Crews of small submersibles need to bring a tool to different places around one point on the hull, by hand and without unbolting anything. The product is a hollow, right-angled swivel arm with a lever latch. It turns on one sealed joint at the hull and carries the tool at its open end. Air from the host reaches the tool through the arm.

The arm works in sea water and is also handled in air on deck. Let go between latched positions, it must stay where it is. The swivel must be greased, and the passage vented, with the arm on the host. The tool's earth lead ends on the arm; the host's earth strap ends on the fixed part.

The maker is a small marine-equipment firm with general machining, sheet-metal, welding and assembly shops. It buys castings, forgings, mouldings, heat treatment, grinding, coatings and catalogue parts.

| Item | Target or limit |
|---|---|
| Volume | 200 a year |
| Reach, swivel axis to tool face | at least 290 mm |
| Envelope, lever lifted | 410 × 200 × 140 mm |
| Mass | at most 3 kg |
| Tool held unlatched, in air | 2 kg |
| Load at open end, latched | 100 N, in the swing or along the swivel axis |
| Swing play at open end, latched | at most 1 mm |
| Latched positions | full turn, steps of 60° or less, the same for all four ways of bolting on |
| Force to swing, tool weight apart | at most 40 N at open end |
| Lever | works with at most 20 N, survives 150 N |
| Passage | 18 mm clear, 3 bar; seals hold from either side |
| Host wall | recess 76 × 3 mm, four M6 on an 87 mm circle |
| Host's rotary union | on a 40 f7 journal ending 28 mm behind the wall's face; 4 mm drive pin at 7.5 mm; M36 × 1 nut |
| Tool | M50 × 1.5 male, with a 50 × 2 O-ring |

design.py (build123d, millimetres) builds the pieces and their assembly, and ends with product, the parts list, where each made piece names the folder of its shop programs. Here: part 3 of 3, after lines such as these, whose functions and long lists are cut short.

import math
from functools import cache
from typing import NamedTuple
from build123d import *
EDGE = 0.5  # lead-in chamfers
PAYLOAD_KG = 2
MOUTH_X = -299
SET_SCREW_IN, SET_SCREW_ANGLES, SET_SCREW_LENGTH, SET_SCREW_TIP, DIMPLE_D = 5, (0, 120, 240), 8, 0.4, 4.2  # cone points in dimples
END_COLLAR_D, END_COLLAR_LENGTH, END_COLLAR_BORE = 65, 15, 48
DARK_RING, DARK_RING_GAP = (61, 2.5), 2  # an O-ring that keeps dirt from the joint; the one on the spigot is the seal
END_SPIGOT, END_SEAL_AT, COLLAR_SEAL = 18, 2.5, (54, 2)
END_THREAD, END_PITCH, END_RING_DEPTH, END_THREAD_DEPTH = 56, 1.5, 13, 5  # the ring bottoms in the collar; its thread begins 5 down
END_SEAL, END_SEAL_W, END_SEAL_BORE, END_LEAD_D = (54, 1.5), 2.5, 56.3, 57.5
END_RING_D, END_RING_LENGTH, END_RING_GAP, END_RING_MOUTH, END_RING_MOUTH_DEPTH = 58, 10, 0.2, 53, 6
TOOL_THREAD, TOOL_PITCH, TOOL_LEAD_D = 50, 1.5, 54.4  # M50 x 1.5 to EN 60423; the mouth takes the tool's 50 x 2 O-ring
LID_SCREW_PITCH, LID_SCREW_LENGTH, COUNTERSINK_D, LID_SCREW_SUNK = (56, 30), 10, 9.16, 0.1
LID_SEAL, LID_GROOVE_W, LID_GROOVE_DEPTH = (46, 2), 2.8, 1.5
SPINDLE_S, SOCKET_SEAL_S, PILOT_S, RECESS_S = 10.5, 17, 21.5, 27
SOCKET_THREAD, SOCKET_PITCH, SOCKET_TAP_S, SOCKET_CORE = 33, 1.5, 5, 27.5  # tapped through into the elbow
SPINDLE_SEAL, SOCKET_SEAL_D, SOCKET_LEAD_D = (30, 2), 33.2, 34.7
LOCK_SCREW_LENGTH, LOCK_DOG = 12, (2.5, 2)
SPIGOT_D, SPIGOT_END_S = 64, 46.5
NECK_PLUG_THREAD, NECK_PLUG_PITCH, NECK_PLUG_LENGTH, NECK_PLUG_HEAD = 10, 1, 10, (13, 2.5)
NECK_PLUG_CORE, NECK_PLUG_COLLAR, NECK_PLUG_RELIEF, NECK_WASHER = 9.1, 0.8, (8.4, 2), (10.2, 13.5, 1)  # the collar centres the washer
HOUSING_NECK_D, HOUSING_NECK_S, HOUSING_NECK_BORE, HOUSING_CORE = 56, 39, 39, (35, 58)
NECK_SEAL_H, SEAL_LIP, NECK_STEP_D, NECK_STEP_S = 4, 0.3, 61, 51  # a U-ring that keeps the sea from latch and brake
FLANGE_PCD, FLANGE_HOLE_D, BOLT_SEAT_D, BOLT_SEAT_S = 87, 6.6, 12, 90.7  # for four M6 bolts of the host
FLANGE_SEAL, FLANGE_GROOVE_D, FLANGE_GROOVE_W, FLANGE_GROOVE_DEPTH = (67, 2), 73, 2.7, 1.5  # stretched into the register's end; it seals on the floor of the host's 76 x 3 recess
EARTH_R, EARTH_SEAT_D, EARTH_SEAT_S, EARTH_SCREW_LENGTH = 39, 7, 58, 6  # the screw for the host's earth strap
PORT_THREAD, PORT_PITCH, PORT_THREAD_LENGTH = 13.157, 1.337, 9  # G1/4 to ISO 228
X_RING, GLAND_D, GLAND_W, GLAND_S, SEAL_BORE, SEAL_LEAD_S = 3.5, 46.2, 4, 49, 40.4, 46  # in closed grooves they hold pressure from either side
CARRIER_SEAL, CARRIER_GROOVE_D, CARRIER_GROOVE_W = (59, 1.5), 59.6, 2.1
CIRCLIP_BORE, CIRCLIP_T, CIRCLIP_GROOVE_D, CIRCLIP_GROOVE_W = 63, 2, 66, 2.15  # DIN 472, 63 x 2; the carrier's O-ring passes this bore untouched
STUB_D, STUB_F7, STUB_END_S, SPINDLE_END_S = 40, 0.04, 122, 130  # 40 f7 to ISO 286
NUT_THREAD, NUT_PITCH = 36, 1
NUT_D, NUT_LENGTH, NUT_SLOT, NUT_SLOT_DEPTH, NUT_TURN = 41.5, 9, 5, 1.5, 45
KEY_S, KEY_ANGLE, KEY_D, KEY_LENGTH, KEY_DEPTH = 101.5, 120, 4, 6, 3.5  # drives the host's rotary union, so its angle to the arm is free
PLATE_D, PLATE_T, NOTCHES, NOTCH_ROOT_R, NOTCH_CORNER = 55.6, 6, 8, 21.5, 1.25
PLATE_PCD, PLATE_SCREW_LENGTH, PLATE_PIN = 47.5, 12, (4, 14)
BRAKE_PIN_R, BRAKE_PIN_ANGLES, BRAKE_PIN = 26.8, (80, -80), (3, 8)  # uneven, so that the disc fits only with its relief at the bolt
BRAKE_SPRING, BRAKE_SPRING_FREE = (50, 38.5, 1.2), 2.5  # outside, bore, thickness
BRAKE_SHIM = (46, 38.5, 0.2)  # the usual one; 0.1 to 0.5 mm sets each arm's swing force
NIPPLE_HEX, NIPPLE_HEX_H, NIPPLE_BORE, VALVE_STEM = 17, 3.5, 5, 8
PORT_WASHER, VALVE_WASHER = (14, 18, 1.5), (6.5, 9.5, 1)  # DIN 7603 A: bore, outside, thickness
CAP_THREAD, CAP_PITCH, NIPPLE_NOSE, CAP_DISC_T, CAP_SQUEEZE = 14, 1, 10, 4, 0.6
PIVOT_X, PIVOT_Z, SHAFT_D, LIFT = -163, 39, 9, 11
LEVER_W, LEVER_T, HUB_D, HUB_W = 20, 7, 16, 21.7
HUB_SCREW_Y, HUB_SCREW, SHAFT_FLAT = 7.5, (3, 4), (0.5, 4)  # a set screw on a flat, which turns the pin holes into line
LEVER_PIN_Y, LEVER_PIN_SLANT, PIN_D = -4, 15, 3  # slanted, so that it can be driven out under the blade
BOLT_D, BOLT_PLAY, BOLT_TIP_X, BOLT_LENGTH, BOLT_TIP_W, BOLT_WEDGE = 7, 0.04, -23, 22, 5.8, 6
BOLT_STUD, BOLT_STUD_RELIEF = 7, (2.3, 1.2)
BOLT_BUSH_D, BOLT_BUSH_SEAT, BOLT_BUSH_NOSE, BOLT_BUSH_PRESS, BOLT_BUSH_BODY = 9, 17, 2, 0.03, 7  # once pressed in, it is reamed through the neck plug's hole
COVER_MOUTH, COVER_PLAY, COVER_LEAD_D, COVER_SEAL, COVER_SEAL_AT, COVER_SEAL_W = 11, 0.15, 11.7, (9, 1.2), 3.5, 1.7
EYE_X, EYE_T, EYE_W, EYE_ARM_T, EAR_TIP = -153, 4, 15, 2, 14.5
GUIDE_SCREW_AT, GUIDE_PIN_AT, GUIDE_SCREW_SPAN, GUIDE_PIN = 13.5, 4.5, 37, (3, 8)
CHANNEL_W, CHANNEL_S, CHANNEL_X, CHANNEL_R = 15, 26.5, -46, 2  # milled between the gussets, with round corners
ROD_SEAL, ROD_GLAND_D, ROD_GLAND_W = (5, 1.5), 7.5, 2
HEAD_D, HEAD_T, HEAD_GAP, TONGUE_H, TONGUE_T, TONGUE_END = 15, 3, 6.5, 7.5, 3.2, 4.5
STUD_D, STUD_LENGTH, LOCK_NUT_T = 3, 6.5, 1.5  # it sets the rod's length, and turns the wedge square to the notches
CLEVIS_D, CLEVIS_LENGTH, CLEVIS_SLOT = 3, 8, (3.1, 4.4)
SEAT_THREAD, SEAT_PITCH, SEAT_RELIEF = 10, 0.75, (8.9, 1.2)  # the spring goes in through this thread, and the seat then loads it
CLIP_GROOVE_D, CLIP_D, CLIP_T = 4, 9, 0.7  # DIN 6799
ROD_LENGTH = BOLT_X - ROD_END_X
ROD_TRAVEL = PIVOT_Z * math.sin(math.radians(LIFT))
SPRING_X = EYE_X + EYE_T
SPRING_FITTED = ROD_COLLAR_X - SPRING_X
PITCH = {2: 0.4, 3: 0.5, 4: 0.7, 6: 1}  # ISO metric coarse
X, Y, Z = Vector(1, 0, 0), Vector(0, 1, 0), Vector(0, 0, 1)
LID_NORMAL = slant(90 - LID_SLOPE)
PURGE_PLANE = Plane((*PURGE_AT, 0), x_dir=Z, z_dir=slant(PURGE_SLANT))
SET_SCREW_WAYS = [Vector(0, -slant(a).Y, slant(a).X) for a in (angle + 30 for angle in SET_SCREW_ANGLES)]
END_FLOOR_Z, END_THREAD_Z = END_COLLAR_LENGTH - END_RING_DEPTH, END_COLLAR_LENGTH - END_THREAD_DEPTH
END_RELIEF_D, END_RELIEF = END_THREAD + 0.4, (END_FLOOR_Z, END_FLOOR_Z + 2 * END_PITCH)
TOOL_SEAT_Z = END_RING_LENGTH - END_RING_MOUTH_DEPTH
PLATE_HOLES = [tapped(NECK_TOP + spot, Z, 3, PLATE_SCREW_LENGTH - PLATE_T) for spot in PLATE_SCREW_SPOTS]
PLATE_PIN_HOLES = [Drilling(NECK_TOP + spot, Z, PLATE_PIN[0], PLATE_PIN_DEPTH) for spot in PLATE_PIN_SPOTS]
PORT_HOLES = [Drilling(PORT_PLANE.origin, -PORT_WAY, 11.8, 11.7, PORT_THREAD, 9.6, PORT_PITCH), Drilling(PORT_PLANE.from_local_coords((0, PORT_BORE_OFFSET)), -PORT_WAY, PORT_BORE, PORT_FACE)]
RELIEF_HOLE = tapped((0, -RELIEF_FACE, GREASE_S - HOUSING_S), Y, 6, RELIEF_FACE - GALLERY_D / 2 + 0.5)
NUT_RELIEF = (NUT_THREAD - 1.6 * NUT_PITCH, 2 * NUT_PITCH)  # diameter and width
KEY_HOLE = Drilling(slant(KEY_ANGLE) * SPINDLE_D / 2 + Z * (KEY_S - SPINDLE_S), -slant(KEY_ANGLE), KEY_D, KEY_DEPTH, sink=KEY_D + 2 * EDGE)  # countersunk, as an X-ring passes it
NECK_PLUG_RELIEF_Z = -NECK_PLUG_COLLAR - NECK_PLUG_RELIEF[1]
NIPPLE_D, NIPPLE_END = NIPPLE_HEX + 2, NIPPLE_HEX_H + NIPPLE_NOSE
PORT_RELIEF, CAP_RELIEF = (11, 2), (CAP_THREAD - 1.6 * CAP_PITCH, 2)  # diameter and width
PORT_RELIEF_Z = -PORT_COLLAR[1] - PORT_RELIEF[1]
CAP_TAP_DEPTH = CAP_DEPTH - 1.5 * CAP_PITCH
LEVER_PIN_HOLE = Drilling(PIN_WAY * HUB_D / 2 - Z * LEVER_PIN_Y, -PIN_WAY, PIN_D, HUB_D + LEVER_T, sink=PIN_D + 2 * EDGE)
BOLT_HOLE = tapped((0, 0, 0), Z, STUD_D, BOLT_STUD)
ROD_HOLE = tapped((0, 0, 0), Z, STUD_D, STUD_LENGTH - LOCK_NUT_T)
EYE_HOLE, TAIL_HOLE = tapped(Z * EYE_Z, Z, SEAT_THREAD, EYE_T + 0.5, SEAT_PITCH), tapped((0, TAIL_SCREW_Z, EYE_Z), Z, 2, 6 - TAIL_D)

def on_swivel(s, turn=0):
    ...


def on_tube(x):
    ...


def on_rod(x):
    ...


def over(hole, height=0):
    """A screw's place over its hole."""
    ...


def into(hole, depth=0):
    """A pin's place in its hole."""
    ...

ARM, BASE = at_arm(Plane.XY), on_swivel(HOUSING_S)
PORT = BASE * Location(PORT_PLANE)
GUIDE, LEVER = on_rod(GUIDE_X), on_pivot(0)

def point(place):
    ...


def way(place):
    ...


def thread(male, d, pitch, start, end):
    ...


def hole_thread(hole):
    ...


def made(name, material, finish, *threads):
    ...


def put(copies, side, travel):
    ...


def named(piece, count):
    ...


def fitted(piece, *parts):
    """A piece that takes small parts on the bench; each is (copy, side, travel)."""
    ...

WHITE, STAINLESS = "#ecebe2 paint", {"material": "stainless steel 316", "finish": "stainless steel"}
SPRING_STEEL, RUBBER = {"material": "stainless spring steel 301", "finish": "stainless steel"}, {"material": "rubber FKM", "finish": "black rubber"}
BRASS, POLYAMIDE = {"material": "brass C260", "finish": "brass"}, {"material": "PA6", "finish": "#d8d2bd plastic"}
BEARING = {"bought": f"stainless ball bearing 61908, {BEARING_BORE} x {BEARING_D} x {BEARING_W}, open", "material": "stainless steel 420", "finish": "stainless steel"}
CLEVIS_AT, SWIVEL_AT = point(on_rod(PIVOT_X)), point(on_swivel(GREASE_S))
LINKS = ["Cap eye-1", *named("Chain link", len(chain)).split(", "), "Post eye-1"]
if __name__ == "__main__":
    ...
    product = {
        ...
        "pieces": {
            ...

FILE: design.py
            **made("End collar", "aluminium 6061-T6", WHITE, thread(False, END_THREAD, END_PITCH, Z * END_THREAD_Z, Z * END_RELIEF[1])),
            **made("End ring", "aluminium 6061-T6", "black anodised", thread(True, END_THREAD, END_PITCH, -Z * END_THREAD_DEPTH, -Z * END_RING_DEPTH),
                   thread(False, TOOL_THREAD, TOOL_PITCH, Z * TOOL_SEAT_Z, -Z * END_RING_DEPTH)),
            **made("Swivel collar", "aluminium 6061-T6", WHITE),
            **made("Housing", "aluminium A356", WHITE, hole_thread(PORT_HOLES[0])),
            **made("Spindle", "stainless steel 316", "stainless steel", thread(True, SOCKET_THREAD, SOCKET_PITCH, Z * 0, Z * (SOCKET_SEAL_S - SPINDLE_S)),
                   thread(True, NUT_THREAD, NUT_PITCH, Z * (STUB_END_S + NUT_RELIEF[1] - SPINDLE_S), Z * (SPINDLE_END_S - SPINDLE_S))),
            **made("Stub nut", "stainless steel 316", "dark grey steel", thread(False, NUT_THREAD, NUT_PITCH, Z * 0, Z * NUT_LENGTH)),
            **made("Seal carrier", "aluminium 6061-T6", "black anodised"),
            **made("Notch plate", "stainless steel 420", "stainless steel"),
            **made("Brake lining", "phenolic laminate", "#6b4426 plastic"),
            **made("Brake disc", "stainless steel 316", "stainless steel"),
            **made("Neck plug", "stainless steel 316", "stainless steel", thread(True, NECK_PLUG_THREAD, NECK_PLUG_PITCH, Z * NECK_PLUG_RELIEF_Z, -Z * NECK_PLUG_LENGTH)),
            **made("Port nipple", "brass C360", "brass", thread(True, PORT_THREAD, PORT_PITCH, Z * PORT_RELIEF_Z, -Z * PORT_THREAD_LENGTH),
                   thread(True, CAP_THREAD, CAP_PITCH, Z * (NIPPLE_HEX_H + CAP_RELIEF[1]), Z * NIPPLE_END)),
            **made("Port cap", "brass C360", "brass", thread(False, CAP_THREAD, CAP_PITCH, Z * 0, Z * CAP_TAP_DEPTH)),
            **made("Lever", "aluminium A356", "#23262c paint"),
            **made("Cross shaft", "stainless steel 316", "stainless steel"),
            **made("Pivot bush", "acetal (POM)", "white plastic"),
            **made("Crank", "aluminium 6061-T6", WHITE),
            **made("Guide", "aluminium 6061-T6", WHITE, hole_thread(EYE_HOLE)),
            **made("Rod cover", "aluminium 6061-T6", WHITE),
            **made("Rod bush", "acetal (POM)", "white plastic"),
            **made("Bolt bush", "phosphor bronze", "bronze"),
            **made("Latch bolt", "stainless steel 420", "stainless steel", hole_thread(BOLT_HOLE)),
            **made("Rod", "stainless steel 316", "stainless steel", hole_thread(ROD_HOLE), thread(True, STUD_D, PITCH[STUD_D], Z * (ROD_LENGTH + BOLT_STUD_RELIEF[1]), Z * (ROD_LENGTH + BOLT_STUD))),
            **made("Rod end", "stainless steel 316", WHITE, thread(True, STUD_D, PITCH[STUD_D], Z * (TONGUE_END + 1.2), Z * (TONGUE_END + STUD_LENGTH))),
            **made("Rod collar", "stainless steel 316", WHITE),
            **made("Spring seat", "stainless steel 316", WHITE, thread(True, SEAT_THREAD, SEAT_PITCH, Z * SEAT_RELIEF[1], Z * EYE_T)),
            **made("Latch spring", "stainless steel 304", WHITE),
            **made("Bonding tail", "copper", "copper"),
            "Bearing inner ring": {**BEARING, "grams": 40},
            "Bearing outer ring": {**BEARING, "grams": 70},
            "Rotary seal": {"bought": f"X-ring {STUB_D} x {X_RING}, double-acting", **RUBBER, "grams": 2.3},
            "Neck seal": {"bought": f"polyurethane U-ring lip seal {HOUSING_NECK_D} x {SPIGOT_D} x {NECK_SEAL_H}", "material": "TPU", "finish": "black rubber", "grams": 3},
            "Retaining ring": {"bought": f"internal retaining ring DIN 472 {CIRCLIP_BORE} x {CIRCLIP_T}, stainless", **SPRING_STEEL, "grams": 12},
            "Brake spring": {"bought": "disc spring {} x {} x {}, free height {}, stainless".format(*BRAKE_SPRING, BRAKE_SPRING_FREE), **SPRING_STEEL, "grams": 7.6},
            "Brake shim": {"bought": "shim ring {} x {} x {}, stainless".format(*BRAKE_SHIM), **SPRING_STEEL, "grams": 0.8},
            **{name: {"bought": "ORING {}x{}".format(*size), **RUBBER} for name, size in (
                ("Spindle O-ring", SPINDLE_SEAL), ("Carrier O-ring", CARRIER_SEAL), ("Flange O-ring", FLANGE_SEAL), ("Lid O-ring", LID_SEAL), ("Collar O-ring", COLLAR_SEAL),
                ("End O-ring", END_SEAL), ("Rod O-ring", ROD_SEAL), ("Cover O-ring", COVER_SEAL), ("Dark ring", DARK_RING))},
            "Sealing disc": {"bought": "rubber sealing disc 13 x 4", **RUBBER, "grams": 1},

            **{name: {"bought": "polyamide sealing washer DIN 7603 A {} x {} x {}".format(*size), **POLYAMIDE, "grams": grams} for name, size, grams in (
                ("Port washer", PORT_WASHER, 0.17), ("Valve washer", VALVE_WASHER, 0.04), ("Neck washer", NECK_WASHER, 0.07))},
            "Relief valve": {"bought": "grease relief valve M6, 0.5 bar", **BRASS, "material": "brass C360", "grams": 4, "threads": [thread(True, 6, PITCH[6], Z * 0, -Z * VALVE_STEM)]},
            "Purge valve": {"bought": "purge valve M6 with cap, stainless", **STAINLESS, "grams": 8, "threads": [thread(True, 6, PITCH[6], Z * 0, -Z * VALVE_STEM)]},
            "Cap eye": {"bought": "wire ring of a keeper chain, 17 mm", **BRASS, "grams": 0.65},
            "Post eye": {"bought": "wire eye of a keeper chain, M2", **BRASS, "grams": 0.19},
            "Chain link": {"bought": "link of a keeper chain, 1.2 mm wire", **BRASS, "grams": 0.16},
            "Plate screw": {"bought": f"ISO7380 M3x{PLATE_SCREW_LENGTH}", **STAINLESS},
            "Guide screw": {"bought": "ISO7380 M4x10", **STAINLESS},
            "Lid screw": {"bought": f"ISO10642 M4x{LID_SCREW_LENGTH}", **STAINLESS},
            "Earth screw": {"bought": f"ISO4762 M3x{EARTH_SCREW_LENGTH}", **STAINLESS},
            "Set screw": {"bought": f"cone-point set screw ISO 4027 M4x{SET_SCREW_LENGTH}", **STAINLESS, "grams": 0.6,
                          "threads": [thread(True, 4, PITCH[4], Z * 0, Z * (2 - SET_SCREW_LENGTH))]},
            "Spindle lock screw": {"bought": f"dog-point set screw ISO 4028 M4x{LOCK_SCREW_LENGTH}", **STAINLESS, "grams": 0.9,
                                   "threads": [thread(True, 4, PITCH[4], Z * 0, Z * (LOCK_DOG[1] - LOCK_SCREW_LENGTH))]},
            "Hub screw": {"bought": "ISO4026 M{}x{}".format(*HUB_SCREW), **STAINLESS},
            "Pan screw": {"bought": "ISO7045 M2x6", **STAINLESS},
            "Tail washer": {"bought": "ISO7089 M2", **STAINLESS},
            "Lock nut": {"bought": "ISO4035 M3", **STAINLESS},
            "Rod clip": {"bought": f"DIN6799 {CLIP_GROOVE_D}", **SPRING_STEEL},
            **{name: {"bought": "spring pin ISO 8752 {}x{}".format(*size), **SPRING_STEEL, "grams": grams} for name, size, grams in (
                ("Guide pin", GUIDE_PIN, 0.3), ("Brake pin", BRAKE_PIN, 0.3), ("Plate pin", PLATE_PIN, 0.8), ("Key pin", (KEY_D, KEY_LENGTH), 0.4), ("Hub pin", (PIN_D, HUB_D), 0.6))},
            "Clevis pin": {"bought": f"coiled spring pin ISO 8750 {CLEVIS_D}x{CLEVIS_LENGTH}", **SPRING_STEEL, "grams": 0.3},
        },
        "bodies": {
            "housing": ["Housing-1"],
            "arm": ", ".join([
                "Arm-1, Spindle-1, Spindle O-ring-1, Key pin-1, Stub nut-1, Swivel collar-1, Brake shim-1, Brake spring-1, Brake disc-1, Spindle lock screw-1, Neck washer-1, Neck plug-1",
                "Lid-1, Lid O-ring-1, Valve washer-2, Purge valve-1, End collar-1, Collar O-ring-1, Dark ring-1, End ring-1, End O-ring-1",
                "Bolt bush-1, Cover O-ring-1, Guide-1, Rod O-ring-1, Rod bush-1, Rod cover-1, Spring seat-1, Latch spring-1, Bonding tail-1, Tail washer-1, Pan screw-2",
                named("Bearing inner ring", 2), named("Brake pin", 2), named("Lid screw", 4), named("Set screw", 3), named("Pivot bush", 2), named("Guide screw", 2), named("Guide pin", 2)]).split(", "),
            "lever": ["Lever-1", "Cross shaft-1", "Hub screw-1", "Hub pin-1", "Crank-1", "Hub pin-2", "Clevis pin-1"],
            "rod": ["Rod-1", "Latch bolt-1", "Rod collar-1", "Rod clip-1", "Rod end-1", "Lock nut-1"],
        },
        # Threads, the swivel collar, the bolt's bush and the rod's cover are set with anaerobic sealant
        "joins": [
            *[[f"Bearing inner ring-{k}", "Spindle-1", "press"] for k in (1, 2)], ["Retaining ring-1", "Housing-1", "snap"],
            *[[f"Plate pin-{k + 1}", other, "press"] for k in range(len(PLATE_PIN_HOLES)) for other in ("Housing-1", "Notch plate-1")],
            ["Key pin-1", "Spindle-1", "press"], ["Swivel collar-1", "Arm-1", "press"], ["Bolt bush-1", "Arm-1", "press"],
            *[[f"{piece}-{k}", "Arm-1", "press"] for piece in ("Pivot bush", "Brake pin") for k in (1, 2)],
            *[[f"Guide pin-{k}", other, "press"] for k in (1, 2) for other in ("Arm-1", "Guide-1")],
            ["Rod bush-1", "Guide-1", "press"], ["Rod cover-1", "Guide-1", "press"], ["Rod clip-1", "Rod-1", "snap"],
            ["Hub pin-1", "Lever-1", "press"], ["Hub pin-1", "Cross shaft-1", "press"], ["Hub pin-2", "Crank-1", "press"], ["Hub pin-2", "Cross shaft-1", "press"],
            ["Clevis pin-1", "Crank-1", "press"],
            *[[a, b, "linked"] for a, b in zip(LINKS, LINKS[1:])],
        ],
        "joints": [
            {"name": "swivel", "type": "hinge", "on": "housing", "moves": "arm", "at": SWIVEL_AT, "axis": [0, 1, 0], "after": {"lever": LIFT}, "holds_by": ["Latch bolt-1", "Notch plate-1"]},
            {"name": "lever", "type": "hinge", "on": "arm", "moves": "lever", "at": point(LEVER), "axis": [0, 1, 0], "range": [0, LIFT], "holds_by": "hand"},
            {"name": "rod", "type": "slide", "on": "arm", "moves": "rod", "at": point(GUIDE), "axis": [-1, 0, 0], "range": [0, round(ROD_TRAVEL, 2)]},
        ],
        "loops": [{"between": ["rod", "lever"], "type": "slot", "at": CLEVIS_AT, "axis": [0, 1, 0], "along": [0, 0, 1]}],
        "stops": [{"joint": "lever", "at": 0, "between": ["Latch bolt-1", "Notch plate-1"]}, {"joint": "lever", "at": LIFT, "between": ["Lever-1", "Arm-1"]}],
        "springs": [{"copy": "Latch spring-1", "from": ["arm", point(on_rod(SPRING_X))], "to": ["rod", point(on_rod(SPRING_X + SPRING_FITTED))]}],
        # The arm is worked by hand: it has no drive, supply or cable.
        "tools": [{"on": "End ring-1", "at": point(on_tube(MOUTH_X - END_COLLAR_LENGTH - END_RING_LENGTH)), "payload_kg": PAYLOAD_KG}],
        "order": [
            {"put": ["Housing-1"]},
            put(named("Plate pin", len(PLATE_PIN_HOLES)), Y, 15), put("Rotary seal-1", -Y, 55), put("Earth screw-1", Y, 25),
            fitted("Spindle", ("Bearing inner ring-1, Bearing outer ring-1", Y, 65), ("Bearing inner ring-2, Bearing outer ring-2", -Y, 65)), put("@spindle", -Y, 100),
            fitted("Seal carrier", ("Rotary seal-2", -Y, 10), ("Carrier O-ring-1", Y, 10)), put("@seal carrier", -Y, 55), put("Retaining ring-1", -Y, 45),
            put("Neck seal-1", Y, 45), put("Notch plate-1", Y, 35), put(named("Plate screw", len(PLATE_HOLES)), Y, 40),
            fitted("Port nipple", ("Port washer-1", -Vector(way(PORT)), 15)), put("@port nipple", way(PORT), 20), put("Valve washer-1", -Z, 15), put("Relief valve-1", -Z, 15),
            {"group": "cap", "steps": [{"put": ["Port cap-1"]}, put("Sealing disc-1", -Vector(way(PORT)), 20), {"put": ["Cap eye-1"], "in_place": "opened"}]},
            put("@cap", way(PORT), 20),
            put("Post eye-1", Z, 10), put("Pan screw-1", Z, 40),
            *[{"put": [copy], "in_place": "opened"} for copy in LINKS[1:-1]],
            {"group": "arm", "steps": [
                {"put": ["Arm-1"]}, put("Pivot bush-1", -Y, 15), put("Pivot bush-2", Y, 15),
                fitted("Bolt bush", ("Cover O-ring-1", -X, 10)), {"put": ["@bolt bush"], "path": [[-BOLT_BUSH_SEAT - 1, 0, 0], [0, -20, 0]]},
                put("Swivel collar-1", -Y, 20), put(named("Brake pin", 2), -Y, 30), put("Brake shim-1", -Y, 30), put("Brake spring-1", -Y, 30), put("Brake disc-1", -Y, 30)]},
            put("Brake lining-1", Y, 30), put("Spindle O-ring-1", Y, 15),
            put("@arm", Y, 50),  # the spindle is screwed home by its slots, which loads the brake's spring
            put("Spindle lock screw-1", X, 30), fitted("Neck plug", ("Neck washer-1", -X, 15)), put("@neck plug", X, 15),
            put("Key pin-1", way(on_swivel(0) * over(KEY_HOLE)), 40), put("Stub nut-1", -Y, 15), put("Flange O-ring-1", -Y, 40),
            {"group": "latch", "steps": [
                {"put": ["Guide-1"]}, put("Rod O-ring-1", X, 20), put("Rod bush-1", X, 20), put("Rod cover-1", X, 15),
                put("Rod collar-1", -Y, 20), put("Rod-1", -X, 125), {**put("Rod clip-1", -Y, 15), "aside": {"Rod collar-1": [-2, 0, 0]}}, put("Latch bolt-1", X, 15),
                put("Latch spring-1", -X, 30), put("Spring seat-1", -X, 15), put("Bonding tail-1", -X, 15),
                {"group": "tail screw", "steps": [{"put": ["Pan screw-2"]}, put("Tail washer-1", X, 10)]}, put("@tail screw", -X, 15)]},
            {"put": ["@latch"], "path": [[CHANNEL_X - BOLT_BUSH_BODY - BOLT_TIP_X - EDGE, 0, 0], [0, -30, 0]]}, put(named("Guide screw", 2), -Y, 20), put(named("Guide pin", 2), -Y, 15),
            fitted("Rod end", ("Lock nut-1", X, 15)), {"put": ["@rod end"], "path": [[-STUD_LENGTH - 1, 0, 0], [0, 0, 30]]},
            put("Lever-1", Z, 30), put("Crank-1", Z, 60), put("Cross shaft-1", Y, 60), put("Hub screw-1", Z, 15),
            put(named("Hub pin", 2), way(LEVER * over(LEVER_PIN_HOLE)), 25), put("Clevis pin-1", -Y, 20),  # a strip between fork and land backs the clevis pin
            fitted("Lid", ("Lid O-ring-1", -LID_NORMAL, 10)), put("@lid", LID_NORMAL, 15), put(named("Lid screw", 4), LID_NORMAL, 20),
            put("Valve washer-2", PURGE_PLANE.z_dir, 15), put("Purge valve-1", PURGE_PLANE.z_dir, 30),
            {"group": "mouth", "steps": [
                {"put": ["End collar-1"]}, put("Dark ring-1", X, 25), put("Collar O-ring-1", X, 15), fitted("End ring", ("End O-ring-1", X, 15)), put("@end ring", -X, 20)]},
            put("@mouth", -X, 30),
            *[put(f"Set screw-{k + 1}", out, 15) for k, out in enumerate(SET_SCREW_WAYS)],
        ],
        "show": [
            {"move": {"lever": LIFT}, "seconds": 0.5}, {"move": {"swivel": 360 / NOTCHES}, "seconds": 1}, {"move": {"lever": 0}, "seconds": 0.4},
            {"move": {"lever": LIFT}, "seconds": 0.4}, {"move": {"swivel": 180}, "seconds": 1.3}, {"move": {"lever": 0}, "seconds": 0.4},
            {"move": {"lever": LIFT}, "seconds": 0.4}, {"move": {"swivel": 0}, "seconds": 1.6}, {"move": {"lever": 0}, "seconds": 0.4},
        ],
        "carries": [{"on": ["End ring-1"], "newtons": round(PAYLOAD_KG * 9.81)}],
        "spec": {
            "grams": 2500, "size": [370, 173, 110],
            "loads": [*[{"on": "End ring-1", "newtons": 100, "way": list(side)} for side in (-Z, Y)], {"joint": "lever", "newtons": 150}],
            "flows": [
                {"of": "air", "bar": 3, "in": point(on_swivel(SPINDLE_END_S - 2)), "out": point(on_tube(MOUTH_X - END_COLLAR_LENGTH)), "bore": 18},
                {"of": "grease", "bar": 0.5, "in": point(PORT * Pos(0, 0, NIPPLE_HEX_H)), "out": point(BASE * into(RELIEF_HOLE, VALVE_STEM + 1)), "bore": 1.5}],
            "mates": [["Housing-1", f"PCD {FLANGE_PCD}"], ["End ring-1", f"M{TOOL_THREAD}x{TOOL_PITCH}"]],
        },
    }
